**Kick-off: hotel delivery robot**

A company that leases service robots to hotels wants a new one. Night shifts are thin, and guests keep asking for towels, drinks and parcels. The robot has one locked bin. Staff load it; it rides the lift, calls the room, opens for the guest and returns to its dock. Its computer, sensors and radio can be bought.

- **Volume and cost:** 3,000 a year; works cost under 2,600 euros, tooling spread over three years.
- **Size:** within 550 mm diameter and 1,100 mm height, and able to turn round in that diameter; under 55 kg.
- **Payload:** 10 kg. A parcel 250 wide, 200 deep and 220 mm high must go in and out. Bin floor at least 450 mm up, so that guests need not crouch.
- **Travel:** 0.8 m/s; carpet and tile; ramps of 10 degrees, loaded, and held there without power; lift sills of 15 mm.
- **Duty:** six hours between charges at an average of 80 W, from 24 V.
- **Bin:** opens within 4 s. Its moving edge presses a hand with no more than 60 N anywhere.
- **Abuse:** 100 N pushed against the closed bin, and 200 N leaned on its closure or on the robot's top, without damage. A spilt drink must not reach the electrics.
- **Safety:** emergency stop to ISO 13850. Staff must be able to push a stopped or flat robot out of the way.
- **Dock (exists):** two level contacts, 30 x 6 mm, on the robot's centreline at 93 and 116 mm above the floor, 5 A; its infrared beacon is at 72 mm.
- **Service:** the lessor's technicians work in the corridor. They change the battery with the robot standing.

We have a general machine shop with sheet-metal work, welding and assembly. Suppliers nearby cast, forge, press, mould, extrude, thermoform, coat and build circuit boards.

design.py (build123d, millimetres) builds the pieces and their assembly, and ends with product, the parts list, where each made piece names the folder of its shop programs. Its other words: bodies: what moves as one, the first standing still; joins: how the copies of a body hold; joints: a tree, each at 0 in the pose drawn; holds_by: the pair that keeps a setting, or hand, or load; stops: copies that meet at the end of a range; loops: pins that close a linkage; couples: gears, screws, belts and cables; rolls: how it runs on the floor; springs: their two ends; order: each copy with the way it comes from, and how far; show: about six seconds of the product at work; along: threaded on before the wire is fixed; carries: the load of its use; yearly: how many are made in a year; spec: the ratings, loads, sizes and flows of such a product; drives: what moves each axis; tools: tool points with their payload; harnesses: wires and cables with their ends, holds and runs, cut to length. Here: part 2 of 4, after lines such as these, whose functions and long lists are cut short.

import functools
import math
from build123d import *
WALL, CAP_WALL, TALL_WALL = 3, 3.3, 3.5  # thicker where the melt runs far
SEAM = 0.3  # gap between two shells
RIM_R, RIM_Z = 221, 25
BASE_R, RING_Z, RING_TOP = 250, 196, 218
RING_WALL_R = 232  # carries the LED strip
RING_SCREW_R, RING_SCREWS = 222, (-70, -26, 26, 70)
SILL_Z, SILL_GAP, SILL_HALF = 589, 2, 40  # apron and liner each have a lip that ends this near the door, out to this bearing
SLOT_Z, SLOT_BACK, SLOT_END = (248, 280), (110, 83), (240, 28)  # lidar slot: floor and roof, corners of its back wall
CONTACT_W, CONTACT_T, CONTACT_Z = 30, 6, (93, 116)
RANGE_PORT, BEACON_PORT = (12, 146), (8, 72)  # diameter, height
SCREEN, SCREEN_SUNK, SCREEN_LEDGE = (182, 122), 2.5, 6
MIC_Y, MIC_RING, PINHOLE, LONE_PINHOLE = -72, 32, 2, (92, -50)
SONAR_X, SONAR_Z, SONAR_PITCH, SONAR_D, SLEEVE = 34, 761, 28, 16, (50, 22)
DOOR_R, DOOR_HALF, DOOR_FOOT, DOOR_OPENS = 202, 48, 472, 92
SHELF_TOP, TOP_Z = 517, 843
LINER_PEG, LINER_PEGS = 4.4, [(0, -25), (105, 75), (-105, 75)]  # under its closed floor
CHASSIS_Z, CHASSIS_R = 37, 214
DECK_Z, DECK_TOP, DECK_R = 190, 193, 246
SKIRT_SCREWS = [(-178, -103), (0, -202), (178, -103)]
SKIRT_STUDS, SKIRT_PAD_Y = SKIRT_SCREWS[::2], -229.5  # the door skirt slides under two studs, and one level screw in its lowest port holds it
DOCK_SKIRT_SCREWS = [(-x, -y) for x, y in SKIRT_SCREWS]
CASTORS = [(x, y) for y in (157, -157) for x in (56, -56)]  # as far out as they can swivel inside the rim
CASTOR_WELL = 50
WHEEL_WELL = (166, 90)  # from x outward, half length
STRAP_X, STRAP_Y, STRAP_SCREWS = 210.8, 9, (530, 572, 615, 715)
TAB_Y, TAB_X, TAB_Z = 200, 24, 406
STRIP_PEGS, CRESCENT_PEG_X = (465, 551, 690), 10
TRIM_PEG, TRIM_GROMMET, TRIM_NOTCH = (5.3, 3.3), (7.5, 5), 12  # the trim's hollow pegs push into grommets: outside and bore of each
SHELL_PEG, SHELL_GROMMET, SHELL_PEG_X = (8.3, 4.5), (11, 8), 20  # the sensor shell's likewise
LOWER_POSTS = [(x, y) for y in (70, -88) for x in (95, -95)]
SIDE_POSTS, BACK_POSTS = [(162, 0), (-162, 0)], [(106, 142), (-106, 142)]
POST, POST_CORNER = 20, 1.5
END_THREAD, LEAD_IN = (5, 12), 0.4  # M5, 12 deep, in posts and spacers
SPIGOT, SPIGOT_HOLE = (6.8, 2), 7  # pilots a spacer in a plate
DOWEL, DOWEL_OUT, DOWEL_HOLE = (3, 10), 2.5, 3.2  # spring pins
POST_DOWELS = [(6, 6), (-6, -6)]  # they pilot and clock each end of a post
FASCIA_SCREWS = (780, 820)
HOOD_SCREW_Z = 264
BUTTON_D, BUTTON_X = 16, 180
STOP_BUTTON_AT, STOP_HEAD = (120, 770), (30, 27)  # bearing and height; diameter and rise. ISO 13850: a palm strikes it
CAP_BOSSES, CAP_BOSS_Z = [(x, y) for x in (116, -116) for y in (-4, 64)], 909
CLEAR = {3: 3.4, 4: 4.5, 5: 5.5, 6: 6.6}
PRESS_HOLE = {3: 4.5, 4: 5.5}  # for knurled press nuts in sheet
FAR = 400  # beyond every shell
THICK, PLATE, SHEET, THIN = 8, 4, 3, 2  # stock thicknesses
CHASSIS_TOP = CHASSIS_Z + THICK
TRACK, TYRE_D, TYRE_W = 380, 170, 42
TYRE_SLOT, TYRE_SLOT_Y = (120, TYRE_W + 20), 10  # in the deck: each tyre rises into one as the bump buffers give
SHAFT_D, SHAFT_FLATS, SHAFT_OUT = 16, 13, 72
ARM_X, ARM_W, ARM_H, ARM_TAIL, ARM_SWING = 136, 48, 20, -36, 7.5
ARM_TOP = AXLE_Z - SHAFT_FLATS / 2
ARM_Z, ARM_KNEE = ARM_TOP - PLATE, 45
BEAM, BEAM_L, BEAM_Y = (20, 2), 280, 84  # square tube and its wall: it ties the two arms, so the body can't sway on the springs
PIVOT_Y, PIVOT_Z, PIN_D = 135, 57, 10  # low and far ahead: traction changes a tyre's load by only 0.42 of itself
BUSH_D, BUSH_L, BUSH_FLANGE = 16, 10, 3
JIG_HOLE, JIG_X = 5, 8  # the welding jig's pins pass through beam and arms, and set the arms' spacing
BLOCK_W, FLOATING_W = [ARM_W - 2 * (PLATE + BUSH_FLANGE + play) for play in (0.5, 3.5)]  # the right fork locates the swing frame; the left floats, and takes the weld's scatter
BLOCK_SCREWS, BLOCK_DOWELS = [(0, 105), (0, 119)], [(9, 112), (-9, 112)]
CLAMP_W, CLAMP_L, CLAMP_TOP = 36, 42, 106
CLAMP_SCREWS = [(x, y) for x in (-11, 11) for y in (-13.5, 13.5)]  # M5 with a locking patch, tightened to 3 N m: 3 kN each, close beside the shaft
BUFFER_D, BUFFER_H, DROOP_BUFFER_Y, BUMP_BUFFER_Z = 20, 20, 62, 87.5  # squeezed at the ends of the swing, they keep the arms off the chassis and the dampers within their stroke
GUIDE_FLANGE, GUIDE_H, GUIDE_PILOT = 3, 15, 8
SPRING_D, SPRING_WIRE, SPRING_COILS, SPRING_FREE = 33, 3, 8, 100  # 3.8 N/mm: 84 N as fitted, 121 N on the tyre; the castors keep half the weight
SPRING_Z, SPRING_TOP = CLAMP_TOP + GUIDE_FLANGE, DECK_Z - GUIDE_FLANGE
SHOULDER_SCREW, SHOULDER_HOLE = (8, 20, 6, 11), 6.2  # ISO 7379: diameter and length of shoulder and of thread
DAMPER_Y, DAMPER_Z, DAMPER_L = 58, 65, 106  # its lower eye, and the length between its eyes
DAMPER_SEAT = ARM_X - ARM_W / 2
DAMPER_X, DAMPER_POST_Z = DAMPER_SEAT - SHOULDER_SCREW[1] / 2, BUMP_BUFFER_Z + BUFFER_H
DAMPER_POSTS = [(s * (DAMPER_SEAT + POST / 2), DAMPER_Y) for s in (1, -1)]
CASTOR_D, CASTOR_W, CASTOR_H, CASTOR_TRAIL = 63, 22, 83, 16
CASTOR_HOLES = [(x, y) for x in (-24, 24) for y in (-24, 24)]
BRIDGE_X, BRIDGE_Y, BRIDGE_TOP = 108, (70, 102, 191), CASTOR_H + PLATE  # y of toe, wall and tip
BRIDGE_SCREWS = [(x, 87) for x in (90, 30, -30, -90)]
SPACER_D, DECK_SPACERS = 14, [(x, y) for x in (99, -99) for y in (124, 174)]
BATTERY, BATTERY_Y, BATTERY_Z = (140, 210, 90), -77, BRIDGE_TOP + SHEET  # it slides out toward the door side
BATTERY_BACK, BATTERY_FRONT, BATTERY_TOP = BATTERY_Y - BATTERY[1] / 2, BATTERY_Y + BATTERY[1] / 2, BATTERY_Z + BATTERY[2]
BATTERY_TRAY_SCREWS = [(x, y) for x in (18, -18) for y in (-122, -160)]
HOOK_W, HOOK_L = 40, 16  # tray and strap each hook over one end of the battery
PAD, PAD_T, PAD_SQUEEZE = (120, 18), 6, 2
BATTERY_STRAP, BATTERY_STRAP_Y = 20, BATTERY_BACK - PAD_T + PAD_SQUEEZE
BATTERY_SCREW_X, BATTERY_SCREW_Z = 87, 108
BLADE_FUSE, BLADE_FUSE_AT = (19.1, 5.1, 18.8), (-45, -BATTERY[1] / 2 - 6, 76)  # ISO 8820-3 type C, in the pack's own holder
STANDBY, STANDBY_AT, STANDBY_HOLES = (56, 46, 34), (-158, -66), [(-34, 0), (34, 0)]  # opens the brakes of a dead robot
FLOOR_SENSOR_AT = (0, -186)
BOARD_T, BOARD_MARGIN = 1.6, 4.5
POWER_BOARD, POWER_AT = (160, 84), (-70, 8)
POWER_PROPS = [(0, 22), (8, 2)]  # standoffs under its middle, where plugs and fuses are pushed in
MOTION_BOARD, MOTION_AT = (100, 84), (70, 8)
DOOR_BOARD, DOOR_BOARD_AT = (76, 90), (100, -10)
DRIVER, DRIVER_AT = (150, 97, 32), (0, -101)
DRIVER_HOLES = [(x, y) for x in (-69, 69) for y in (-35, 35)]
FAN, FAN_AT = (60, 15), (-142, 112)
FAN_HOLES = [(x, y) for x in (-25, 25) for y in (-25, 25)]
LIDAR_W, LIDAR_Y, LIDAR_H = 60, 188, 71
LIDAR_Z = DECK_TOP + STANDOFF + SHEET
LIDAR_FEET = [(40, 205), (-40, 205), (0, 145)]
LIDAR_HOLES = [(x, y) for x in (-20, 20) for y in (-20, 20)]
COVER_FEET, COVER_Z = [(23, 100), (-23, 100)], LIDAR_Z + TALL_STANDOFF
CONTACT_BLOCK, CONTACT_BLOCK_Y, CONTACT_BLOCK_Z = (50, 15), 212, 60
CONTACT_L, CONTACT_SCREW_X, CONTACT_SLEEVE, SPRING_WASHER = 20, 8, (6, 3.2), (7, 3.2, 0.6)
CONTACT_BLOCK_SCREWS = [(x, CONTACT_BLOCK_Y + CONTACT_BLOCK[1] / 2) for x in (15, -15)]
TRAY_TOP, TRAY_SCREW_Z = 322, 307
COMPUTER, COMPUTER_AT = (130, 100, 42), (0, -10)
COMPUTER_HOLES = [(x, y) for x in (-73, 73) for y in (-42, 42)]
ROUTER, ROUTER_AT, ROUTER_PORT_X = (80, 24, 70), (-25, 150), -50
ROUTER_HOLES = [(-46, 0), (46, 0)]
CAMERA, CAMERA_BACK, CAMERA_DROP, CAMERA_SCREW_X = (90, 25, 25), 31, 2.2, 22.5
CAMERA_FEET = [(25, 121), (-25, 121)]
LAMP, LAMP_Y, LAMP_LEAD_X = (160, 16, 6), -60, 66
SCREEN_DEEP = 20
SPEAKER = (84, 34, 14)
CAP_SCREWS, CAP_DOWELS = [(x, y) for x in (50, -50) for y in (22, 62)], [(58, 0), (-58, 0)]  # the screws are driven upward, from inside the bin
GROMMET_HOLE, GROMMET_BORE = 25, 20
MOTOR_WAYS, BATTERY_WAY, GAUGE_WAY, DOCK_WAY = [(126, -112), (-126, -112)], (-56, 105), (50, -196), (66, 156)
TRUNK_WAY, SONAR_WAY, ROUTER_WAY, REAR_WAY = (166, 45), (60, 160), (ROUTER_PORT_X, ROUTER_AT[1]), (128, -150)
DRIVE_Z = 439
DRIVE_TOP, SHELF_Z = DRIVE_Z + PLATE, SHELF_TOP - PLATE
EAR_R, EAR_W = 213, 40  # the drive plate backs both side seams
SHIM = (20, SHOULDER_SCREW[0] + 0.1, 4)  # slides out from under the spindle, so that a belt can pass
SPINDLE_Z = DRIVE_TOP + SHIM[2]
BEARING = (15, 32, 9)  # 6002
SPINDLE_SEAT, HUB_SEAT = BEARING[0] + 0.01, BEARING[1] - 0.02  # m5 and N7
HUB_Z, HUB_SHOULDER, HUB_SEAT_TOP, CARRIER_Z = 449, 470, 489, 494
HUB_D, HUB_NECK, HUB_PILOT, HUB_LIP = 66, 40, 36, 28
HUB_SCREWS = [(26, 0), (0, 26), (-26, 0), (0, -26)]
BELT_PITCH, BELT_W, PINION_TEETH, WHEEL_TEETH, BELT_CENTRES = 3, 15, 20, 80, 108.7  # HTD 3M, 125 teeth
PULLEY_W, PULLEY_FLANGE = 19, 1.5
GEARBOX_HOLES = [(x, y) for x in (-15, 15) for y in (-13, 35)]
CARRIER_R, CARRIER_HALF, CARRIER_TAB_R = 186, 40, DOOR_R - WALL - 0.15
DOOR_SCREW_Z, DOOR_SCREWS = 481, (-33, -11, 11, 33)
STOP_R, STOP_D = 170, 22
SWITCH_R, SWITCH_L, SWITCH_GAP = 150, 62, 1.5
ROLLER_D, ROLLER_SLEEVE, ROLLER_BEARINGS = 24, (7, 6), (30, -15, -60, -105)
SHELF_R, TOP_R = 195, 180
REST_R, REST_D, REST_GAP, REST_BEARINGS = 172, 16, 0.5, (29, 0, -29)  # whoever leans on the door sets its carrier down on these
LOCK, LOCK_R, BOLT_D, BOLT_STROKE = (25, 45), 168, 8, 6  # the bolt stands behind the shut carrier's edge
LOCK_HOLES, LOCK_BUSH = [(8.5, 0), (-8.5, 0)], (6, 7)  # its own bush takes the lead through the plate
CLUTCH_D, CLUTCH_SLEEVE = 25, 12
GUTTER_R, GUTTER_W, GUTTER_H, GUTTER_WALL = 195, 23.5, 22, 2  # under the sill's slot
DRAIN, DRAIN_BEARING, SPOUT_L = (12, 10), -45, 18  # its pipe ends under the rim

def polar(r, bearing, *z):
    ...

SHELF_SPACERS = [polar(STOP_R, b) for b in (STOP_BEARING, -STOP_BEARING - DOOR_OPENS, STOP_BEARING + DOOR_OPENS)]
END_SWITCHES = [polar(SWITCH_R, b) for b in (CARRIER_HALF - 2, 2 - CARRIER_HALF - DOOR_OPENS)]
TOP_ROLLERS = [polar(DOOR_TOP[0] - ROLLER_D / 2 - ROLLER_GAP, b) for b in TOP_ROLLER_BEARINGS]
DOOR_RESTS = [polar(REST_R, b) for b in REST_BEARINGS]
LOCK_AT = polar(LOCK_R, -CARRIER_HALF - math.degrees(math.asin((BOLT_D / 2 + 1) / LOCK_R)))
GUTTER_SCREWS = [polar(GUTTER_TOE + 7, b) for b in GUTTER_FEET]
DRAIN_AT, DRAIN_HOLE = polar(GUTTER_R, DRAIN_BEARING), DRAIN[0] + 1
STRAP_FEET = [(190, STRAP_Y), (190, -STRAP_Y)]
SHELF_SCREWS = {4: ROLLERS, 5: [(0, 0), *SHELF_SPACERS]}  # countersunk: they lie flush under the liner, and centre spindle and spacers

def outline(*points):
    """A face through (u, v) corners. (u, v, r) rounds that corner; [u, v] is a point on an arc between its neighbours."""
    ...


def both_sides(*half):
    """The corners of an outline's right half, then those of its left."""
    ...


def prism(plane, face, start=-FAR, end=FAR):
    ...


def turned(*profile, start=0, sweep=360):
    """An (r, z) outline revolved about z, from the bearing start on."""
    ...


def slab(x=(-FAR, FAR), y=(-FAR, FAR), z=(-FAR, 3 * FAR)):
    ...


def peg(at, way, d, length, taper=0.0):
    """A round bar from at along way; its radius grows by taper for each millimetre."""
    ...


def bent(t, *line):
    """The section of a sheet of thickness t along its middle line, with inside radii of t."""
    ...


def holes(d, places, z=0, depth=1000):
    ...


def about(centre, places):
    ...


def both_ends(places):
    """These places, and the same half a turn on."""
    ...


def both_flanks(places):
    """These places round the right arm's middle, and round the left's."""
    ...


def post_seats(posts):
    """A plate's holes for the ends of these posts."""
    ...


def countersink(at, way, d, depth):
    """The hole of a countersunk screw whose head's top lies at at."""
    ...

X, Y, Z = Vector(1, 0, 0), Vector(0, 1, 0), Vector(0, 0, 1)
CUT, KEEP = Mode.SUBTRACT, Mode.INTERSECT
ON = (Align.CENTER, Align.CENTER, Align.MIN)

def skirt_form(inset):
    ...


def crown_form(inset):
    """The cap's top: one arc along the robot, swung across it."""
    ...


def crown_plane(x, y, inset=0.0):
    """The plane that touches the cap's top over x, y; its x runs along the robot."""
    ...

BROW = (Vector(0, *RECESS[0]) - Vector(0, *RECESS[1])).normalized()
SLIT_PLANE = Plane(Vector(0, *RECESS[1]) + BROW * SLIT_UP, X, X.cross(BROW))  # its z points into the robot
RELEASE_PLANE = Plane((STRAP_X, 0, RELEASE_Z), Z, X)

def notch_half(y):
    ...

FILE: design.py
# ---------------------------------------------------------------- sheet metal

def make_chassis():
    with BuildPart() as plate:
        with BuildSketch(Plane.XY.offset(CHASSIS_Z)):
            Circle(CHASSIS_R)
            for x, y in CASTORS:
                with Locations(Location((x, y), math.degrees(math.atan2(y, x)))):
                    Circle(CASTOR_WELL, mode=CUT)
                    Rectangle(80, 70, align=(Align.MIN, Align.CENTER), mode=CUT)
            with Locations(*both_ends([(WHEEL_WELL[0] + 50, 0)])):
                RectangleRounded(100, 2 * WHEEL_WELL[1], 6, mode=CUT)
            with Locations(*[(s * (DAMPER_SEAT + 46), (ARM_TAIL + ARM_KNEE) / 2) for s in (1, -1)]):  # the arms swing down through these
                RectangleRounded(100, ARM_KNEE - ARM_TAIL + 12, 6, mode=CUT)
        extrude(amount=THICK)
        add(holes(4, SKIRT_SCREWS[1:2]) + holes(8, [FLOOR_SENSOR_AT]) + holes(DRAIN_HOLE, [DRAIN_AT]), mode=CUT)
        add(holes(CLEAR[4], SKIRT_STUDS + DOCK_SKIRT_SCREWS) + holes(5, both_ends(BRIDGE_SCREWS)) + holes(6, both_flanks([(0, DROOP_BUFFER_Y)])), mode=CUT)
        add(holes(CLEAR[5], both_flanks(BLOCK_SCREWS)) + holes(DOWEL_HOLE, both_flanks(BLOCK_DOWELS)), mode=CUT)
    return plate.part


def make_castor_bridge():
    (toe, wall, tip), low, high = BRIDGE_Y, CHASSIS_TOP + PLATE / 2, BRIDGE_TOP - PLATE / 2
    with BuildPart() as bridge:
        add(prism(Plane.YZ, bent(PLATE, (toe - 1, low), (wall + PLATE / 2, low), (wall + PLATE / 2, high), (tip + 1, high))))
        add(prism(Plane.XY, outline(*both_sides((BRIDGE_X, toe, 4), (BRIDGE_X, tip, 8), (24, tip, 4), (24, tip - 21, 4)))), mode=KEEP)
        add(holes(CLEAR[5], [p for castor in CASTORS[:2] for p in about(castor, CASTOR_HOLES)] + BRIDGE_SCREWS), mode=CUT)
        add(holes(SPIGOT_HOLE, DECK_SPACERS) + holes(4, both_ends(BATTERY_TRAY_SCREWS)), mode=CUT)
    return bridge.part


def make_suspension_arm():
    x, eye, fork, hem = (ARM_W - PLATE) / 2, 10, PIVOT_Y - 24, ARM_TOP - ARM_H
    low, top = PIVOT_Z - eye, PIVOT_Z + eye
    with BuildPart() as arm:
        add(prism(Plane.XZ, bent(PLATE, *both_sides((x, low - 1), (x, ARM_Z + PLATE / 2)))))
        add(prism(Plane.YZ, outline((ARM_TAIL, hem, 3), (ARM_KNEE, hem), (PIVOT_Y, low), [PIVOT_Y + eye, PIVOT_Z], (PIVOT_Y, top), (fork, top, 2), (fork, FAR), (ARM_TAIL, FAR))), mode=KEEP)
        add(holes(CLEAR[5], CLAMP_SCREWS) + holes(JIG_HOLE, [(JIG_X, BEAM_Y), (-JIG_X, BEAM_Y)]), mode=CUT)
        add([peg((-ARM_W, y, z), X, d, 2 * ARM_W) for d, y, z in ((PIN_D, PIVOT_Y, PIVOT_Z), (SHOULDER_HOLE, DAMPER_Y, DAMPER_Z))], mode=CUT)
    return arm.part


def battery_screw_holes(d):
    return [peg((s * BATTERY_SCREW_X, -FAR, BATTERY_SCREW_Z), Y, d, FAR) for s in (1, -1)]


def make_battery_tray():
    x, floor, hook, ear = BATTERY[0] / 2 + 0.5 + SHEET / 2, BATTERY_Z - SHEET / 2, BATTERY_TOP + 0.5 + SHEET / 2, BATTERY_STRAP_Y + SHEET / 2
    low, high = BATTERY_SCREW_Z - BATTERY_STRAP / 2, BATTERY_SCREW_Z + BATTERY_STRAP / 2
    nose, back, front, stop = SKIRT_PAD_Y + SHEET / 2, BATTERY_STRAP_Y + 14, BATTERY_FRONT - 8, BATTERY_FRONT + SHEET / 2
    with BuildPart() as tray:
        add(prism(Plane.XZ, bent(SHEET, *both_sides((x, high), (x, floor))), -front, -back))
        add(prism(Plane.YZ, bent(SHEET, (front, floor), (stop, floor), (stop, hook), (stop - HOOK_L, hook)), -HOOK_W / 2, HOOK_W / 2))
        add([prism(Plane.XY, bent(SHEET, (s * x, back), (s * x, ear), (s * (BATTERY_SCREW_X + 8), ear)), low, high) for s in (1, -1)])
        add(prism(Plane.YZ, bent(SHEET, (back, floor), (nose, floor), (nose, BEACON_PORT[1] - 8)), -15, 15))  # the pack slides out over this tongue, which takes the skirt's screw
        add(peg((0, SKIRT_PAD_Y, BEACON_PORT[1]), Y, PRESS_HOLE[4], SHEET), mode=CUT)
        add(battery_screw_holes(PRESS_HOLE[4]) + [countersink((u, v, BATTERY_Z), -Z, 4, 5) for u, v in BATTERY_TRAY_SCREWS], mode=CUT)
        add(holes(11, [(u, v) for castor in CASTORS[2:] for u, v in about(castor, CASTOR_HOLES) if abs(u) < x]), mode=CUT)  # round the castors' screw heads
    return tray.part


def make_battery_strap():
    """It lies flat: x runs across the robot, y upward from its screws, and z toward the battery."""
    hook = BATTERY_TOP + 0.5 + SHEET / 2 - BATTERY_SCREW_Z
    with BuildPart() as strap:
        with BuildSketch():
            RectangleRounded(2 * BATTERY_SCREW_X + 16, BATTERY_STRAP, 4)
            with Locations(*both_ends([(BATTERY_SCREW_X, 0)])):
                SlotOverall(CLEAR[4] + 2, CLEAR[4], mode=CUT)
        extrude(amount=SHEET)
        add(prism(Plane.YZ, bent(SHEET, (0, SHEET / 2), (hook, SHEET / 2), (hook, HOOK_L + PAD_T)), -HOOK_W / 2, HOOK_W / 2))
    return strap.part


def make_battery_pad():
    with BuildPart() as pad:
        with BuildSketch():
            RectangleRounded(*PAD, 3)
        extrude(amount=PAD_T)
    return pad.part


def board_holes(size):
    corners = [(sx * (size[0] / 2 - BOARD_MARGIN), sy * (size[1] / 2 - BOARD_MARGIN)) for sx in (1, -1) for sy in (1, -1)]
    return corners + (POWER_PROPS if size == POWER_BOARD else [])


RING_FEET = both_ends([polar(RING_SCREW_R, b) for b in RING_SCREWS])
DECK_STANDOFFS = about(POWER_AT, board_holes(POWER_BOARD)) + about(MOTION_AT, board_holes(MOTION_BOARD))
DECK_NUTS = RING_FEET + about(DRIVER_AT, DRIVER_HOLES) + about(FAN_AT, FAN_HOLES) + about(STANDBY_AT, STANDBY_HOLES)
DECK_WAYS = [*MOTOR_WAYS, BATTERY_WAY, GAUGE_WAY, DOCK_WAY, REAR_WAY]


def make_deck():
    with BuildPart() as deck:
        with BuildSketch(Plane.XY.offset(DECK_Z)):
            Circle(DECK_R)
            with Locations(FAN_AT):
                Circle(FAN[0] / 2 - 2, mode=CUT)
            with Locations(*[(s * TRACK / 2, TYRE_SLOT_Y) for s in (1, -1)]):
                SlotOverall(*TYRE_SLOT, rotation=90, mode=CUT)
        extrude(amount=SHEET)
        add(holes(GROMMET_HOLE, DECK_WAYS) + holes(SPIGOT_HOLE, both_ends(DECK_SPACERS)) + holes(CLEAR[4], CONTACT_BLOCK_SCREWS), mode=CUT)
        add(holes(GUIDE_PILOT + 0.3, both_flanks([(0, 0)])) + holes(3, DECK_STANDOFFS + LIDAR_FEET), mode=CUT)
        add(holes(PRESS_HOLE[4], DECK_NUTS) + post_seats(LOWER_POSTS + DAMPER_POSTS) + holes(DRAIN_HOLE, [DRAIN_AT]), mode=CUT)
    return deck.part


def make_lidar_plate():
    with BuildPart() as plate:
        with BuildSketch(Plane.XY.offset(LIDAR_Z - SHEET)):
            add(outline(*both_sides((30, COVER_FEET[0][1] - 7, 6), (48, 175, 6), (48, 214, 6))))
        extrude(amount=SHEET)
        add(holes(CLEAR[3], LIDAR_FEET + about((0, LIDAR_Y), LIDAR_HOLES)) + holes(3, COVER_FEET), mode=CUT)
    return plate.part


def make_slot_cover():
    """Closes the floor and the back wall of the slot behind the lidar."""
    y, z = SLOT_BACK[1] - SHEET / 2, COVER_Z + SHEET / 2
    with BuildPart() as cover:
        with BuildSketch(Plane.YZ):
            add(bent(SHEET, (y, SLOT_Z[1] - WALL - SEAM), (y, z), (y + 10, z)))
        extrude(amount=notch_half(y + 10) - SEAM, both=True)
        add(prism(Plane.XY, outline(*both_sides(*[(notch_half(v) - SEAM, v) for v in (y + 10, LIDAR_Y - LIDAR_W / 2 - SEAM)])), COVER_Z, COVER_Z + SHEET))
        add([countersink((u, v, COVER_Z + SHEET), -Z, 3, 5) for u, v in COVER_FEET], mode=CUT)
    return cover.part


def make_computer_tray():
    x, back, front = LOWER_POSTS[0][0], LOWER_POSTS[0][1] - (POST + THIN) / 2, LOWER_POSTS[2][1] + (POST + THIN) / 2
    top, hem = TRAY_TOP - THIN / 2, TRAY_SCREW_Z - 8
    with BuildPart() as tray:
        with BuildSketch(Plane.YZ):
            add(bent(THIN, (front, hem), (front, top), (back, top), (back, hem)))
        extrude(amount=x + POST / 2, both=True)
        add([peg((s * x, -FAR, TRAY_SCREW_Z), Y, PRESS_HOLE[4], 2 * FAR) for s in (1, -1)], mode=CUT)
        add(holes(PRESS_HOLE[4], about(COMPUTER_AT, COMPUTER_HOLES)) + holes(70, [COMPUTER_AT]), mode=CUT)
    return tray.part


def make_drive_plate():
    y, z, edge = TAB_Y - PLATE / 2, DRIVE_Z + PLATE / 2, TAB_Y - 14
    with BuildPart() as plate:
        with BuildSketch(Plane.XY.offset(DRIVE_Z)):
            Circle(EAR_R)
            Rectangle(2 * FAR, EAR_W, mode=KEEP)
            Circle(TAB_Y)
            Rectangle(2 * FAR, 2 * edge, mode=KEEP)
        extrude(amount=PLATE)
        with BuildSketch(Plane.YZ):  # two tabs for the shells
            add(bent(PLATE, *both_sides((y, TAB_Z - 11), (y, z))))
        extrude(amount=TAB_X + 9, both=True)
        with BuildSketch(Plane.XY.offset(DRIVE_Z)):  # the motor slides to tighten the belt
            with Locations((0, -BELT_CENTRES)):
                SlotOverall(19, 15, rotation=90)
                with Locations(*GEARBOX_HOLES):
                    SlotOverall(CLEAR[4] + 4, CLEAR[4], rotation=90)
            with Locations((-112, -8)):
                RectangleRounded(90, 100, 15)
            with Locations(Location(polar(GUTTER_R + 5, DRAIN_BEARING), DRAIN_BEARING)):
                SlotCenterToCenter(10, DRAIN[1] + 0.5, rotation=90)
        extrude(amount=PLATE, mode=CUT)
        add(post_seats(LOWER_POSTS) + holes(SPIGOT_HOLE, SHELF_SPACERS) + holes(SHIM[1], [(0, 0)]) + holes(GROMMET_HOLE, [TRUNK_WAY, SONAR_WAY, ROUTER_WAY]), mode=CUT)
        add(holes(8, END_SWITCHES) + holes(PRESS_HOLE[4], both_ends(STRAP_FEET) + GUTTER_SCREWS) + holes(3, about(DOOR_BOARD_AT, board_holes(DOOR_BOARD))), mode=CUT)
        add(holes(CLEAR[5], DOOR_RESTS) + holes(CLEAR[6], [LOCK_AT]) + holes(CLEAR[3], about(LOCK_AT, LOCK_HOLES)), mode=CUT)
        add([peg((s * x, side * edge, TAB_Z), Y * side, d, 20) for s in (1, -1)
             for x, side, d in ((SHELL_PEG_X, 1, SHELL_GROMMET[0]), (TAB_X, -1, PRESS_HOLE[4]), (CRESCENT_PEG_X, -1, TRIM_GROMMET[0]))], mode=CUT)
    return plate.part


def make_seam_strap():
    x, z = STRAP_X - THIN / 2, DRIVE_TOP + THIN / 2
    with BuildPart() as strap:
        with BuildSketch(Plane.XZ):
            add(bent(THIN, (STRAP_FEET[0][0] - 9, z), (x, z), (x, STRAP_SCREWS[-1] + 10)))
        extrude(amount=STRAP_Y + 6, both=True)
        add(holes(CLEAR[4], STRAP_FEET), mode=CUT)
        add([peg((STRAP_X, s * STRAP_Y, z), -X, PRESS_HOLE[3], THIN) for s in (1, -1) for z in STRAP_SCREWS], mode=CUT)
        add([peg((STRAP_X, 0, z), -X, TRIM_GROMMET[0], THIN) for z in STRIP_PEGS], mode=CUT)
        add(peg(RELEASE_PLANE.origin, -X, BUTTON_D + 0.2, THIN), mode=CUT)
    return strap.part


def make_door_carrier():
    r, z = CARRIER_TAB_R - SHEET / 2, CARRIER_Z + SHEET / 2
    with BuildPart() as carrier:
        with BuildSketch(Plane.XY.offset(CARRIER_Z)):
            add(outline((0, 0), polar(CARRIER_R, -CARRIER_HALF), list(polar(CARRIER_R, 0)), polar(CARRIER_R, CARRIER_HALF)))
            Circle(HUB_D / 2 + 4)
            add(outline(*both_sides((14, -58, 8), (80, -140, 8), (0, -160, 40))), mode=CUT)
        extrude(amount=SHEET)
        for bearing in DOOR_SCREWS:
            add(prism(Plane.XZ.rotated((0, 0, bearing - 90)), bent(SHEET, (CARRIER_R - 5, z), (r, z), (r, DOOR_SCREW_Z - 8)), -8, 8))
        add([peg(polar(DOOR_R, b, DOOR_SCREW_Z), polar(-1, b, 0), PRESS_HOLE[4], 10) for b in DOOR_SCREWS], mode=CUT)
        add(holes(HUB_PILOT + 0.3, [(0, 0)]) + holes(CLEAR[4], HUB_SCREWS), mode=CUT)
    return carrier.part


def make_bin_shelf():
    with BuildPart() as shelf:
        with BuildSketch(Plane.XY.offset(SHELF_Z)):
            Circle(SHELF_R)
        extrude(amount=PLATE)
        add(post_seats(SIDE_POSTS + BACK_POSTS) + holes(GROMMET_HOLE, [TRUNK_WAY, SONAR_WAY, ROUTER_WAY]), mode=CUT)
        add([countersink((x, y, SHELF_TOP), -Z, d, 5) for d, places in SHELF_SCREWS.items() for x, y in places], mode=CUT)
        add(holes(LINER_PEG + 0.6, LINER_PEGS) + holes(3, about(ROUTER_AT, ROUTER_HOLES)), mode=CUT)
    return shelf.part


def make_top_plate():
    front, z = -100, TOP_Z + SHEET / 2
    x, y = BACK_POSTS[0]
    with BuildPart() as plate:
        add(prism(Plane.YZ, bent(SHEET, (0, z), (front - 7, z), (front - 7, TOP_Z + 37))))  # the header over the doorway
        add(prism(Plane.XZ, outline(*both_sides((100, 0), (100, TOP_Z + 15, 2), (58, TOP_Z + 15, 2), (58, 1000)))), mode=KEEP)
        with BuildSketch(Plane.XY.offset(TOP_Z)):
            Circle(TOP_R)
            with Locations((0, y - 20)):
                RectangleRounded(2 * x + 24, 64, 8)
            with Locations((0, front)):
                Rectangle(2 * FAR, y + 12 - front, align=(Align.CENTER, Align.MIN), mode=KEEP)
            with Locations((TRUNK_WAY[0] + 16, TRUNK_WAY[1])):
                SlotOverall(62, 34, mode=CUT)
        extrude(amount=SHEET)
        add(post_seats(SIDE_POSTS + BACK_POSTS) + holes(CLEAR[4], TOP_ROLLERS + CAP_SCREWS) + holes(DOWEL[0], CAP_DOWELS), mode=CUT)
        add(holes(PRESS_HOLE[4], CAMERA_FEET) + holes(13, [(LAMP_LEAD_X, LAMP_Y)]), mode=CUT)
    return plate.part


def make_camera_bracket():
    tip, z = SLIT_PLANE.from_local_coords((0, 8, CAMERA_BACK + THIN / 2)), TOP_Z + SHEET + THIN / 2
    knee = tip - BROW * ((tip.Z - z) / BROW.Z)
    with BuildPart() as bracket:
        with BuildSketch(Plane.YZ):
            add(bent(THIN, (CAMERA_FEET[0][1] - 9, z), (knee.Y, z), (tip.Y, tip.Z)))
        extrude(amount=34, both=True)
        add(holes(CLEAR[4], CAMERA_FEET), mode=CUT)
        add([peg(SLIT_PLANE.from_local_coords((s * CAMERA_SCREW_X, -CAMERA_DROP, CAMERA_BACK - 1)), SLIT_PLANE.z_dir, CLEAR[3], 4) for s in (1, -1)], mode=CUT)
    return bracket.part


def make_cap_bracket():
    (x, front), (_, back) = CAP_BOSSES[:2]
    leg, low, high = 75, TOP_Z + SHEET + THIN / 2, CAP_BOSS_Z - THIN / 2  # the legs stand inside the door's sweep
    with BuildPart() as bracket:
        with BuildSketch(Plane.XZ.offset(-back - 10)):
            add(bent(THIN, *both_sides((x + 10, high), (leg, high), (leg, low))))
        extrude(amount=back - front + 20)
        add(holes(CLEAR[4], CAP_BOSSES) + holes(PRESS_HOLE[4], CAP_SCREWS) + holes(DOWEL_HOLE + 0.2, CAP_DOWELS), mode=CUT)
    return bracket.part


# ---------------------------------------------------------------- sawn and turned pieces

def make_cross_beam():
    size, wall = BEAM
    with BuildPart() as beam:
        with BuildSketch(Plane.YZ):
            RectangleRounded(size, size, 1.5 * wall)
            RectangleRounded(size - 2 * wall, size - 2 * wall, 0.5 * wall, mode=CUT)
        extrude(amount=BEAM_L / 2, both=True)
        add(holes(JIG_HOLE, both_ends([(ARM_X - JIG_X, 0)]), -size), mode=CUT)
    return beam.part


def clamp_section():
    foot, groove = ARM_TOP + 0.5, SHAFT_D / 2 + 0.15  # it stops short of the arm, so the screws squeeze the shaft's flats
    return outline(*both_sides((groove, ARM_TOP + SHAFT_FLATS, 1), (groove, foot, 1), (CLAMP_L / 2, foot, 1), (CLAMP_L / 2, CLAMP_TOP, 1)))


def make_axle_clamp():
    with BuildPart() as clamp:
        with BuildSketch(Plane.YZ):
            add(clamp_section())
        extrude(amount=CLAMP_W / 2, both=True)
        add(holes(5, CLAMP_SCREWS, ARM_TOP, 15) + holes(GUIDE_PILOT + 0.2, [(0, 0)]), mode=CUT)
    return clamp.part


def pivot_section():
    near, far, step, top = BLOCK_SCREWS[0][1] - 7, PIVOT_Y + 12, CHASSIS_TOP + 17, PIVOT_Z + 12
    return outline((near, CHASSIS_TOP, 1), (far, CHASSIS_TOP, 3), (far, top, 10), (PIVOT_Y - 9, top, 6), (PIVOT_Y - 18, step, 6), (near, step, 2))

def pivot_block(width):
    with BuildPart() as block:
        with BuildSketch(Plane.YZ):
            add(pivot_section())
        extrude(amount=width / 2, both=True)
        add(peg((-width, PIVOT_Y, PIVOT_Z), X, BUSH_D, 2 * width), mode=CUT)
        chamfer(block.edges().filter_by(GeomType.CIRCLE).filter_by(lambda e: e.is_closed), 0.5)
        add(holes(5, BLOCK_SCREWS, CHASSIS_TOP, 10) + holes(DOWEL[0], BLOCK_DOWELS, CHASSIS_TOP, DOWEL[1]), mode=CUT)
    return block.part


def make_pivot_block():
    return pivot_block(BLOCK_W)


def make_floating_block():
    return pivot_block(FLOATING_W)


def make_contact_block():
    (w, t), y = CONTACT_BLOCK, CONTACT_BLOCK_Y
    with BuildPart() as block:
        with Locations((0, y + t / 2, CONTACT_BLOCK_Z)):
            Box(w, t, DECK_Z - CONTACT_BLOCK_Z, align=ON)
        add([peg((0, y, z), Y, d, t) for d, z in (RANGE_PORT, BEACON_PORT)], mode=CUT)
        add([peg((s * CONTACT_SCREW_X, y, z), Y, CONTACT_SLEEVE[0] + 0.1, t) for s in (1, -1) for z in CONTACT_Z], mode=CUT)
        add(holes(4, CONTACT_BLOCK_SCREWS, DECK_Z - 15), mode=CUT)
    return block.part


def end_threads(length):
    return [peg((0, 0, 0), Z, *END_THREAD), peg((0, 0, length), -Z, *END_THREAD)]


def post(length, cross_holes=(), ends=(0, 1)):
    with BuildPart() as bar:
        with BuildSketch():
            RectangleRounded(POST, POST, POST_CORNER)
        extrude(amount=length)
        for end in ends:
            add([end_threads(length)[end], *holes(DOWEL[0], POST_DOWELS, end * (length - DOWEL[1]), DOWEL[1])], mode=CUT)
        for d, z in cross_holes:
            add(peg((0, -POST, z), Y, d, 2 * POST), mode=CUT)
    return bar.part


def make_lower_post():
    return post(DRIVE_Z - DECK_TOP, [(4, HOOD_SCREW_Z - DECK_TOP), (CLEAR[4], TRAY_SCREW_Z - DECK_TOP)])


def make_upper_post():
    return post(TOP_Z - SHELF_TOP, [(CLEAR[4], z - SHELF_TOP) for z in FASCIA_SCREWS])


def make_damper_post():
    """It hangs from the deck, with the damper on its side and the bump buffer under it."""
    with BuildPart() as bar:
        add(post(DECK_Z - DAMPER_POST_Z, ends=(1,)))
        add([peg((0, 0, 0), Z, 6, 14), peg((-POST, 0, DAMPER_Z + DAMPER_L - DAMPER_POST_Z), X, 6, 2 * POST)], mode=CUT)
    return bar.part


def spacer_end(piloted):
    """Diameter, and depth under the shoulder, from the tip on."""
    d, length = SPIGOT
    return [(d - 0.6, -length), (d, 0.3 - length), (d, 0)] * piloted + [(SPACER_D - 1, 0), (SPACER_D, 0.5)]


DECK_SPACER, SHELF_SPACER = (DECK_Z - BRIDGE_TOP, spacer_end(True), spacer_end(True)), (SHELF_Z - DRIVE_TOP, spacer_end(True), spacer_end(False))


def spacer(length, foot, head):
    with BuildPart() as bar:
        add(round_piece([*foot, *[(d, length - z) for d, z in head[::-1]]]))
        add([peg((0, 0, foot[0][1]), Z, END_THREAD[0], END_THREAD[1] - foot[0][1]), peg((0, 0, length - END_THREAD[1]), Z, END_THREAD[0], FAR)], mode=CUT)
    return bar.part


def make_deck_spacer():
    return spacer(*DECK_SPACER)


def make_shelf_spacer():
    return spacer(*SHELF_SPACER)


def round_piece(profile):
    """A piece turned to (diameter, z) corners."""
    return turned((0, profile[0][1]), *[(d / 2, z) for d, z in profile], (0, profile[-1][1]))


def tube(outside, inside, length, z=0, lead_in=0):
    with BuildPart() as ring:
        with BuildSketch(Plane.XY.offset(z)):
            Circle(outside / 2)
            Circle(inside / 2, mode=CUT)
        extrude(amount=length)
        if lead_in:
            chamfer(ring.faces().sort_by(Axis.Z)[-1].outer_wire().edges(), lead_in)
    return ring.part


PIN_FIT, PIN_GROOVE = PIN_D - 0.04, (8, ARM_W + 0.6, 1.05)  # DIN 6799 groove: diameter, place, width
PIN_PROFILE = [(14, -3), (14, 0), (PIN_FIT, 0), (PIN_FIT, ARM_W + 3.2), (PIN_FIT - 1.6, ARM_W + 4)]
GUIDE_PROFILE = [(GUIDE_PILOT - 1, -3.5), (GUIDE_PILOT, -3), (GUIDE_PILOT, 0), (SPRING_D, 0), (SPRING_D, GUIDE_FLANGE), (26, GUIDE_FLANGE), (26, 9), (22, GUIDE_H)]
SPINDLE_PROFILE = [(20, 0), (20, HUB_Z - SPINDLE_Z), (SPINDLE_SEAT, HUB_Z - SPINDLE_Z), (SPINDLE_SEAT, SHELF_Z - SPINDLE_Z - 0.8), (BEARING[0] - 1.6, SHELF_Z - SPINDLE_Z)]
SPINDLE_SOCKET = SHOULDER_SCREW[1] - PLATE - SHIM[2] + 1  # the shoulder screw pilots plate, shim and spindle
HUB_PROFILE = [(HUB_NECK - 1, HUB_Z), (HUB_NECK, HUB_Z + 0.5), (HUB_NECK, HUB_SHOULDER), (HUB_D, HUB_SHOULDER), (HUB_D, CARRIER_Z),
               (HUB_PILOT, CARRIER_Z), (HUB_PILOT, CARRIER_Z + 2), (HUB_PILOT - 1, CARRIER_Z + 2.5)]
HUB_BORE = [(BEARING[1] + 1, HUB_Z), (HUB_SEAT, HUB_Z + 0.5), (HUB_SEAT, HUB_SEAT_TOP), (HUB_LIP, HUB_SEAT_TOP), (HUB_LIP, HUB_PROFILE[-1][1])]
BEARING_SPACER = (BEARING[1] - 0.2, HUB_LIP, HUB_SEAT_TOP - HUB_Z - 2 * BEARING[2])
SPINDLE_SLEEVE = (19, 15.5, SHELF_Z - HUB_SEAT_TOP - 0.1)
INNER_SPACER = (*SPINDLE_SLEEVE[:2], BEARING_SPACER[2])
ROLLER = (ROLLER_D, ROLLER_SLEEVE[0] + 0.2, ROLLER_SLEEVE[1] - 0.4)
STOP_SLEEVE = (STOP_D, SPACER_D, SHELF_Z - DRIVE_TOP)
REST_H = CARRIER_Z - REST_GAP - DRIVE_TOP
REST_PROFILE = [(REST_D, 0), (REST_D, REST_H - 2), (REST_D / 2, REST_H)]  # the cone leads the carrier's edge up
DRAIN_L = DRIVE_Z - 1 - RIM_Z


def make_pivot_pin():
    d, z, width = PIN_GROOVE
    with BuildPart() as pin:
        add(round_piece(PIN_PROFILE))
        add(tube(2 * PIN_D, d, width, z), mode=CUT)
    return pin.part


def make_spring_guide():
    return round_piece(GUIDE_PROFILE)


def make_suspension_spring():
    return tube(SPRING_D, SPRING_D - 2 * SPRING_WIRE, SPRING_TOP - SPRING_Z)


def make_door_spindle():
    with BuildPart() as spindle:
        add(round_piece(SPINDLE_PROFILE))
        add(round_piece([(SHIM[1], 0), (SHIM[1], SPINDLE_SOCKET), (6, SPINDLE_SOCKET + 0.6), (6, SPINDLE_SOCKET + END_THREAD[1])]), mode=CUT)
        add(end_threads(SPINDLE_PROFILE[-1][1])[1], mode=CUT)
    return spindle.part


def make_door_hub():
    with BuildPart() as hub:
        add(round_piece(HUB_PROFILE))
        add(round_piece(HUB_BORE), mode=CUT)
        add(holes(CLEAR[4], HUB_SCREWS), mode=CUT)
    return hub.part


def make_bearing_spacer():
    return tube(*BEARING_SPACER, lead_in=LEAD_IN)


def make_inner_spacer():
    return tube(*INNER_SPACER, lead_in=LEAD_IN)


def make_spindle_shim():
    return tube(*SHIM, lead_in=LEAD_IN)


def make_spindle_sleeve():
    return tube(*SPINDLE_SLEEVE, lead_in=LEAD_IN)


def make_door_roller():
    return tube(*ROLLER, lead_in=LEAD_IN)


def make_stop_sleeve():
    return tube(*STOP_SLEEVE)


def make_door_rest():
    with BuildPart() as rest:
        add(round_piece(REST_PROFILE))
        add(end_threads(REST_H)[0], mode=CUT)
    return rest.part


def make_drain_pipe():
    return tube(*DRAIN, DRAIN_L)


def bare_board(size):
    with BuildPart() as board:
        with BuildSketch():
            Rectangle(*size)
            with Locations(*board_holes(size)):
                Circle(1.6, mode=CUT)
        extrude(amount=BOARD_T)
    return board.part


def make_power_board():
    return bare_board(POWER_BOARD)


def make_motion_board():
    return bare_board(MOTION_BOARD)


def make_door_board():
    return bare_board(DOOR_BOARD)


# ---------------------------------------------------------------- bought units

BUTTON_DEEP, RELEASE_DEEP, REAR_SONAR_Y = 30, 18, -228
LED_Z, LED_HALF = (200, 210), 86
MOUTHS = {"XT60": (13.6, 6.4, 8), "MR30": (12.2, 6, 6), "RJ45": (11.9, 6.9, 13), "USB-A": (12.6, 5.2, 12), "USB-C": (8.4, 2.6, 6.5), "barrel": (6.2, 6.2, 9.5),
          "D-sub 9": (17, 8.4, 6), **{f"JST PH {n}": (2 * n + 2.2, 4.9, 4.5) for n in (2, 3, 4, 7)}}  # width, height, depth
UNIT_SOCKETS = {  # plug, mouth, way out and row, in the unit's coordinates
    "Servo driver": {"supply": ("XT60", (-14, 30, DRIVER[2]), Z, -X), "bus": ("JST PH 4", (22, 38, DRIVER[2]), Z, X),
                     **{f"{n} {socket}": (plug, (s * 40, y, DRIVER[2]), Z, Y) for n, s in (("right", 1), ("left", -1))
                        for socket, plug, y in (("phases", "MR30", 8), ("encoder", "JST PH 7", -16))}},
    "Computer": {name: (plug, (x, s * COMPUTER[1] / 2, 20), Y * s, X) for name, plug, x, s in (
        ("supply", "barrel", -50, -1), ("lidar", "RJ45", 4, -1), ("serial", "D-sub 9", 42, -1), ("router", "USB-A", -45, 1), ("camera", "USB-A", 10, 1), ("screen", "RJ45", 40, 1))},
    "Lidar": {"data": ("RJ45", (0, -LIDAR_W / 2, 16), -Y, X), "supply": ("JST PH 2", (19, -LIDAR_W / 2, 16), -Y, X)},
    "Router": {"data": ("USB-C", (ROUTER_PORT_X - ROUTER_AT[0], 0, 0), -Z, X)},
    "Depth camera": {"data": ("USB-C", (CAMERA[0] / 2, 0, -7), X, Y)},
    "Screen module": {name: (plug, (x, y, -SCREEN_DEEP), -Z, X) for name, plug, x, y in (
        ("data", "RJ45", 62, 42), ("supply", "JST PH 3", 42, 44), ("microphones", "JST PH 4", 0, -35), ("right speaker", "JST PH 2", 66, -22), ("left speaker", "JST PH 2", -66, -22))},
    "Sonar pair": {"plug": ("JST PH 4", (0, 0, -23), -Z, X)},
    "Battery": {name: (plug, (x, -BATTERY[1] / 2, 55), -Y, X) for name, plug, x in (("plug", "XT60", -40), ("gauge", "JST PH 3", 40))},
    "Hub stator": {"lead": ("lead", (0, 0, -SHAFT_OUT), -Z, X)},
    "Fan": {"lead": ("lead", (-18, -FAN[0] / 2, 8), -Y, X)},
    "Door motor": {"lead": ("lead", (0, 100, -20), Y, X)},
    "Bin lamp": {"plug": ("JST PH 2", (LAMP_LEAD_X, 0, 0), Z, X)},
    "Speaker": {"lead": ("lead", (0, 0, -SPEAKER[2]), -Z, X)},
    "Stop button": {"tabs": ("solder", (0, 0, -BUTTON_DEEP), -Z, X)},
    "Power button": {"tabs": ("spade 2.8", (0, 0, -BUTTON_DEEP), -Z, X)},
    "Release button": {"lead": ("lead", (0, 0, -RELEASE_DEEP), -Z, X)},
    "Standby battery": {"plug": ("JST PH 2", (0, 12, STANDBY[2]), Z, X)},
    "Rear sonar": {"plug": ("JST PH 3", (0, REAR_SONAR_Y, RANGE_PORT[1]), Y, X)},
    "Ring LEDs": {name: ("lead", polar(RING_WALL_R + 0.2, s * (LED_HALF - 1.5), sum(LED_Z) / 2), Vector(polar(-1, s * LED_HALF)), Z) for name, s in (("end", 1), ("start", -1))},
    **{name: {"lead": ("lead", (0, 0, 0), -Z, X)} for name in ("Range sensor", "Dock receiver", "Floor sensor", "End switch")},
    "Door lock": {"lead": ("lead", (0, 0, -LOCK_BUSH[1]), -Z, X)},
}


def socket_mouths(unit):
    sockets = [(Plane(mouth, row, out), *MOUTHS[plug], plug == "barrel") for plug, mouth, out, row in UNIT_SOCKETS[unit].values() if plug in MOUTHS]
    return [peg(plane.origin, -plane.z_dir, w, depth) if is_round else slab((-w / 2, w / 2), (-h / 2, h / 2), (-depth, 1)).moved(plane.location)
            for plane, w, h, depth, is_round in sockets]


def make_hub_stator():
    """z runs outward from the tyre's middle."""
    with BuildPart() as stator:
        add(turned((3.25, -SHAFT_OUT), (SHAFT_D / 2 - 0.5, -SHAFT_OUT), (SHAFT_D / 2, 0.5 - SHAFT_OUT), (SHAFT_D / 2, -28), (8.5, -28), (8.5, -10.9), (11, -10.9), (11, -3),
                   (36, -3), (36, -9), (55.4, -9), (55.4, 8), (36, 8), (36, 2), (11, 2), (11, 8.9), (8.5, 8.9), (8.5, 18), (3.25, 18)))
        with Locations(*[(0, s * (SHAFT_FLATS / 2 + 2), -SHAFT_OUT) for s in (1, -1)]):
            Box(SHAFT_D, 4, 42, align=ON, mode=CUT)
        with PolarLocations(50, 27):  # winding slots
            Box(14, 4, 30, mode=CUT)
    return stator.part


def make_hub_winding():
    with BuildPart() as winding:
        add([tube(106, 86, 4, z) for z in (-13, 8)])
        with PolarLocations(48, 27):
            Box(9, 3.8, 20)
    return winding.part


def make_hub_encoder():
    return turned((24, -15), (40, -15), (40, -9), (37, -9), (37, -13.4), (24, -13.4))


def make_hub_brake():
    """A flat spring-applied brake on the stator; its disc rides on the rotor's boss."""
    return turned((23, 2), (35.5, 2), (35.5, 8), (42, 8), (42, 24), (23, 24))


def make_hub_rotor():
    return turned((0, 28), (45, 28, 2), (48, 20), (64, 17), (64, -17), (59, -17), (59, 14), (44, 15.5), (43, 25), (22, 25), (22, 9), (17.5, 9), (17.5, 19), (0, 19))


def make_hub_cover():
    return turned((64, -17), (64, -20), (22, -21), (20, -26), (14, -26), (14, -21), (17.5, -21), (17.5, -11), (22, -11), (22, -17))


def make_hub_magnets():
    return tube(118, 112, 19, -10)


def make_hub_bearing():
    return tube(35, 17.06, 10)  # 6003


def make_hub_seal():
    return tube(28, 17.06, 4.5, -26)


def make_hub_tyre():
    return turned((64, -17), (66, -TYRE_W / 2), (TYRE_D / 2, -TYRE_W / 2, 10), (TYRE_D / 2, TYRE_W / 2, 10), (66, TYRE_W / 2), (64, 17))


CASTOR_AXLE = (0, -CASTOR_TRAIL, CASTOR_D / 2 - CASTOR_H)


def make_castor_plate():
    with BuildPart() as plate:
        with BuildSketch():
            RectangleRounded(60, 60, 5)
            with Locations(*CASTOR_HOLES):
                Circle(CLEAR[5] / 2, mode=CUT)
        extrude(amount=-2.5)
        add(round_piece([(12, -14.5), (12, -12.6), (8, -12.6), (8, -6), (37, -6), (29, -2.5)]))  # upper ball race and king pin
    return plate.part


def make_castor_fork():
    _, y, z = CASTOR_AXLE
    x = CASTOR_W / 2 + 2.75
    with BuildPart() as fork:
        add(prism(Plane.XZ, bent(2.5, *both_sides((x, z - 10), (x, -11.25)))))
        add(prism(Plane.YZ, outline((19, 0), (19, -18), (y + 5, z - 8, 6), (y - 9, z - 8, 6), (-19, -18), (-19, 0))), mode=KEEP)
        add(round_piece([(40, -10), (37, -6.1)]))  # lower ball race
        add(peg((0, 0, -15), Z, 8.2, 15), mode=CUT)
        add(peg((-x - 3, y, z), X, 6, 2 * x + 6))
        add([peg((s * x, y, z), X * s, 10, 4.5) for s in (1, -1)])
    return fork.part


def make_castor_wheel():
    r, w = CASTOR_D / 2, CASTOR_W / 2
    half = [(3.05, w + 1.3), (8, w + 1.3), (8, 4), (r - 10, 4), (r - 9, w), (r, w, 5)]
    with BuildPart() as wheel:
        with Locations(Plane(CASTOR_AXLE, z_dir=X)):
            add(turned(*half, *[(p[0], -p[1], *p[2:]) for p in half[::-1]]))
    return wheel.part


def make_pivot_bush():
    return turned((PIN_D / 2, -BUSH_FLANGE), (11, -BUSH_FLANGE), (11, 0), (BUSH_D / 2, 0), (BUSH_D / 2, BUSH_L - BUSH_FLANGE), (PIN_D / 2, BUSH_L - BUSH_FLANGE))


def make_pin_clip():
    with BuildPart() as clip:
        add(tube(16, PIN_GROOVE[0], 1))
        with Locations((8, 0)):
            Box(16, 6.6, 4, mode=CUT)
    return clip.part


def make_buffer():
    return round_piece([(6, -12), (6, 0), (BUFFER_D, 0), (BUFFER_D, BUFFER_H)])


def grommet(hole, bore, panel, lip=2):
    r = hole / 2
    return turned((bore / 2, -lip, lip / 2), (r, -lip), (r + lip / 2, -lip / 4), (r + lip / 2, 0), (r, 0), (r, panel), (r + lip, panel), (r + lip, panel + lip, lip / 2), (bore / 2, panel + lip, lip / 2))


def damper_half(profile):
    """An eye with its bush, along x, and the rod or cylinder that stands on it."""
    d, length = SHOULDER_SCREW[:2]
    with BuildPart() as half:
        add(turned(*profile))
        add([peg((-w / 2, 0, 0), X, across, w) for across, w in ((14, 10), (11, length - 0.3))])
        add(peg((-length, 0, 0), X, d + 0.1, 2 * length), mode=CUT)
    return half.part


def make_damper_body():
    return damper_half([(0, -5), (4, -5), (4, -16), (7.5, -16, 1), (7.5, -73, 1), (3.05, -73), (3.05, -25), (0, -25)])


def make_damper_rod():
    return damper_half([(0, 5), (4, 5), (4, 15.5), (3, 15.5), (3, 63.5), (0, 63.5)])


def make_shoulder_screw():
    d, length, thread_d, thread_l = SHOULDER_SCREW
    with BuildPart() as part:
        add(round_piece([(thread_d - 1.2, -thread_l), (thread_d, 0.6 - thread_l), (thread_d, 0), (d, 0), (d, length), (13, length), (13, length + 5), (12, length + 5.5)]))
        add(hexagon(4, -3.3, length + 5.5), mode=CUT)
    return part.part


def make_spring_pin():
    d, length = DOWEL
    with BuildPart() as pin:
        add(round_piece([(d - 0.6, 0), (d, 0.6), (d, length - 0.6), (d - 0.6, length)]))
        add([peg((0, 0, 0), Z, 0.6 * d, length), slab((0, d), (-0.15, 0.15))], mode=CUT)
    return pin.part


def make_battery():
    with BuildPart() as pack:
        Box(*BATTERY, align=ON)
        fillet(pack.edges(), 5)
        add([*socket_mouths("Battery"), make_battery_fuse(0.04)], mode=CUT)  # the holder's clips grip the fuse
    return pack.part


def make_battery_fuse(grip=0.0):
    w, t, h = BLADE_FUSE
    with BuildPart() as fuse:
        with Locations(Plane(BLADE_FUSE_AT, X, Y)):
            Box(w - grip, t - grip, h, align=ON)
    return fuse.part


def flanged_case(unit, size, flange, places, d, fins=0):
    with BuildPart() as case:
        Box(*size, align=ON)
        fillet(case.edges().filter_by(Axis.Z), 3)
        Box(flange, size[1], THIN, align=ON)
        add(holes(d, places) + socket_mouths(unit), mode=CUT)
        if fins:
            with Locations((0, 0, size[2])), GridLocations(8, 0, fins, 1):
                Box(5, size[1], 12, mode=CUT)
    return case.part


def make_servo_driver():
    return flanged_case("Servo driver", (DRIVER[0] - 24, *DRIVER[1:]), DRIVER[0], DRIVER_HOLES, CLEAR[4])


def make_computer():
    return flanged_case("Computer", COMPUTER, COMPUTER[0] + 30, COMPUTER_HOLES, CLEAR[4], fins=15)


def make_router():
    return flanged_case("Router", ROUTER, ROUTER[0] + 22, ROUTER_HOLES, CLEAR[3])


def make_standby_battery():
    return flanged_case("Standby battery", STANDBY, STANDBY[0] + 24, STANDBY_HOLES, CLEAR[4])


def make_antenna():
    return round_piece([(10, 0), (10, 25), (7, 108), (4, 110)])


def make_fan():
    size, height = FAN
    with BuildPart() as fan:
        with BuildSketch():
            RectangleRounded(size, size, 4)
            Circle(size / 2 - 2, mode=CUT)
        extrude(amount=height)
        with PolarLocations(0, 2, angular_range=180):
            Box(size - 2, 3, 2, align=ON)
        Cylinder(12, 3, align=ON)
        add(holes(CLEAR[4], FAN_HOLES), mode=CUT)
    return fan.part


def make_fan_rotor():
    with BuildPart() as rotor:
        with Locations((0, 0, 8.5)):
            Cylinder(12, 11)
            with PolarLocations(18.5, 7):
                Box(16, 12, 1, rotation=(40, 0, 0))
    return rotor.part


def make_lidar():
    base = SLOT_Z[0] + 8 - LIDAR_Z
    with BuildPart() as lidar:
        with BuildSketch():
            RectangleRounded(LIDAR_W, LIDAR_W, 5)
        extrude(amount=base)
        add(round_piece([(LIDAR_W - 4, base), (LIDAR_W - 9, LIDAR_H)]))
        add(holes(3, LIDAR_HOLES, 0, 7) + socket_mouths("Lidar"), mode=CUT)
    return lidar.part


def make_depth_camera():
    with BuildPart() as camera:
        with BuildSketch():
            RectangleRounded(*CAMERA[:2], 8)
        extrude(amount=-CAMERA[2])
        add(holes(3, both_ends([(CAMERA_SCREW_X, 0)]), -5.5, 5.5) + socket_mouths("Depth camera"), mode=CUT)
        add(holes(7, [(x, 0) for x in (-32, -12, 18, 32)], -CAMERA[2], 0.6), mode=CUT)  # lenses
    return camera.part


def make_sonar_pair():
    with BuildPart() as pair:
        add([slab((-23, 23), (-10, 10), (-17, -15)), slab((-6, 6), (-3.3, 3.3), (-23, -17))])
        add(holes(SONAR_D, both_ends([(SONAR_PITCH / 2, 0)]), -15, 11.5))
        add(holes(SONAR_D - 4, both_ends([(SONAR_PITCH / 2, 0)]), -4.5, 1) + socket_mouths("Sonar pair"), mode=CUT)
    return pair.part


RANGE_L, BEACON_L, BARREL_Y = 47, 34, 200


def barrel(d, length):
    return round_piece([(d, 0), (d, length - 0.5), (d - 1, length)])


def make_range_sensor():
    return barrel(RANGE_PORT[0], RANGE_L)


def make_dock_receiver():
    return barrel(BEACON_PORT[0], BEACON_L)


def make_floor_sensor():
    return barrel(8, BEACON_L)


def make_rear_sonar():
    """Its face lies flush in the skirt, and its adhesive flange follows the inside."""
    d, z = RANGE_PORT
    with BuildPart() as sonar:
        add([peg((0, REAR_SONAR_Y, z), -Y, d + 6, 30), peg((0, REAR_SONAR_Y - 13, z), -Y, d + 14, 30)])
        add(skirt_form(WALL), mode=KEEP)
        add(peg((0, REAR_SONAR_Y, z), -Y, d, 30) & skirt_form(0))
        add(socket_mouths("Rear sonar"), mode=CUT)
    return sonar.part


def make_door_lock():
    with BuildPart() as lock:
        add([barrel(*LOCK), peg((0, 0, 0), -Z, *LOCK_BUSH)])
        add(holes(BOLT_D + 0.1, [(0, 0)], 20 - BOLT_STROKE) + holes(3, LOCK_HOLES, 0, 6), mode=CUT)
    return lock.part


def make_door_bolt():
    tip = CARRIER_Z + SHEET + 1 - DRIVE_TOP
    return round_piece([(BOLT_D, 20), (BOLT_D, tip - 1), (BOLT_D - 2, tip)])


def make_sill_brush():
    root, tip = DOOR_R - WALL - SILL_GAP, DOOR_R - WALL - 0.1
    return turned((root, SILL_Z - WALL), (tip, SILL_Z - WALL), (tip, SILL_Z), (root, SILL_Z), start=-SILL_HALF, sweep=2 * SILL_HALF)


def make_end_switch():
    return barrel(8, SWITCH_L)


def make_touchscreen():
    with BuildPart() as screen:
        with BuildSketch(Plane.XY.offset(-SCREEN_SUNK)):
            RectangleRounded(*SCREEN, 2)
        extrude(amount=2)
    return screen.part


def make_screen_module():
    with BuildPart() as module:
        with BuildSketch(Plane.XY.offset(-SCREEN_SUNK)):
            RectangleRounded(*[s - 2 * SCREEN_LEDGE - 3 for s in SCREEN], 3)
        extrude(amount=SCREEN_SUNK - SCREEN_DEEP)
        add(socket_mouths("Screen module"), mode=CUT)
    return module.part


def make_speaker():
    """A closed box; its gasket and membrane seal the whole grille."""
    with BuildPart() as box:
        with BuildSketch():
            RectangleRounded(*SPEAKER[:2], 10)
        extrude(amount=-SPEAKER[2])
        with BuildSketch():
            RectangleRounded(SPEAKER[0] - 6, SPEAKER[1] - 6, 7)
        extrude(amount=-1, mode=CUT)
    return box.part


def make_microphone_array():
    with BuildPart() as array:
        with BuildSketch(crown_plane(0, MIC_Y)):
            Circle(MIC_RING + 6)
        extrude(amount=-10)
        add(crown_form(CAP_WALL), mode=KEEP)  # its foam gasket follows the cap
    return array.part


def make_ring_leds():
    rows = [(RING_WALL_R + 0.3 * (z - DECK_TOP) / (RING_TOP - WALL - DECK_TOP), z) for z in LED_Z]
    return turned(*rows, *[(r + 2, z) for r, z in rows[::-1]], start=-LED_HALF, sweep=2 * LED_HALF)


def make_bin_lamp():
    with BuildPart() as lamp:
        with BuildSketch():
            SlotOverall(*LAMP[:2])
        extrude(amount=-LAMP[2])
        add(socket_mouths("Bin lamp"), mode=CUT)
    return lamp.part


def make_button_body(deep=BUTTON_DEEP):
    with BuildPart() as body:
        add(round_piece([(14, -deep), (14, -14), (BUTTON_D, -14), (BUTTON_D, 0), (19, 0), (18, 2)]))
        add(round_piece([(13, -6), (13, -4), (12, -4), (12, 3)]), mode=CUT)
    return body.part


def make_stop_head():
    r, rise = STOP_HEAD[0] / 2, STOP_HEAD[1]
    return turned((0, -6), (6.5, -6), (6.5, -4), (6, -4), (6, rise - 14), (r, rise - 14, 1.5), (r, rise, 7), (0, rise))


def make_flat_head():
    return round_piece([(13, -6), (13, -4), (12, -4), (12, 3), (11, 3.5)])


def make_tie_mount():
    with BuildPart() as mount:
        Box(19, 19, 1.5, align=ON)
        Box(9, 9, 5, align=ON)
        with Locations((0, 0, 2.5)):
            Box(10, 5, 2, mode=CUT)
    return mount.part


def make_door_motor():
    """The gearbox's face is z = 0; motor and encoder lie toward +y."""
    with BuildPart() as motor:
        with BuildSketch():
            with Locations((0, 11)):
                RectangleRounded(40, 58, 3)
        extrude(amount=-33)
        add([peg((0, 40, -16.5), Y, 31.5, 52), peg((0, 92, -18), Y, 22, 8), peg((0, 0, 0), Z, 13, 1)])
        add(holes(8.1, [(0, 0)], -30) + holes(4, GEARBOX_HOLES, -8), mode=CUT)
    return motor.part


def make_door_motor_shaft():
    with BuildPart() as shaft:
        add(round_piece([(8, -29.9), (8, 27.5), (7, 28)]))
        add(slab((3, 5), z=(3, 28)), mode=CUT)
    return shaft.part


def pitch_r(teeth):
    return teeth * BELT_PITCH / (2 * math.pi)


BELT_LAND, BELT_BACK, BELT_TOOTH = 0.38, 0.85, ((-0.85, 0), (-0.45, 1.1), (0.45, 1.1), (0.85, 0))


def toothed_pulley(teeth):
    r = pitch_r(teeth) - BELT_LAND
    rim = [polar(r - 1.15 * depth, 360 * k / teeth + math.degrees(1.25 * u / r)) for k in range(teeth) for u, depth in BELT_TOOTH]
    with BuildPart() as pulley:
        add(prism(Plane.XY, outline(*rim), 0, PULLEY_W))
        with Locations((0, 0, 0), (0, 0, PULLEY_W - PULLEY_FLANGE)):
            Cylinder(r + 2.5, PULLEY_FLANGE, align=ON)
    return pulley.part


def make_motor_pulley():
    with BuildPart() as pulley:
        add(toothed_pulley(PINION_TEETH))
        add(holes(CLUTCH_SLEEVE + 0.06, [(0, 0)]), mode=CUT)
    return pulley.part


def make_clutch_hub():
    """The pulley turns on its sleeve, between two friction faces that disc springs and a sealed nut press together."""
    top = PULLEY_W
    springs = [(CLUTCH_D, top + 3), (CLUTCH_D - 8, top + 4.5), (CLUTCH_D, top + 6), (CLUTCH_D - 8, top + 7.5)]
    with BuildPart() as hub:
        add([round_piece([(18, -7), (18, 0), (CLUTCH_SLEEVE, 0), (CLUTCH_SLEEVE, top), (CLUTCH_D, top), *springs]), hexagon(19, 6, springs[-1][1])])
        add([peg((0, 0, -7), Z, 8, 50), peg((0, 0, -3.5), X, 4, 10)], mode=CUT)
    return hub.part


def make_door_pulley():
    with BuildPart() as pulley:
        add(toothed_pulley(WHEEL_TEETH))
        add(holes(HUB_NECK + 0.1, [(0, 0)]) + holes(4, HUB_SCREWS), mode=CUT)
    return pulley.part
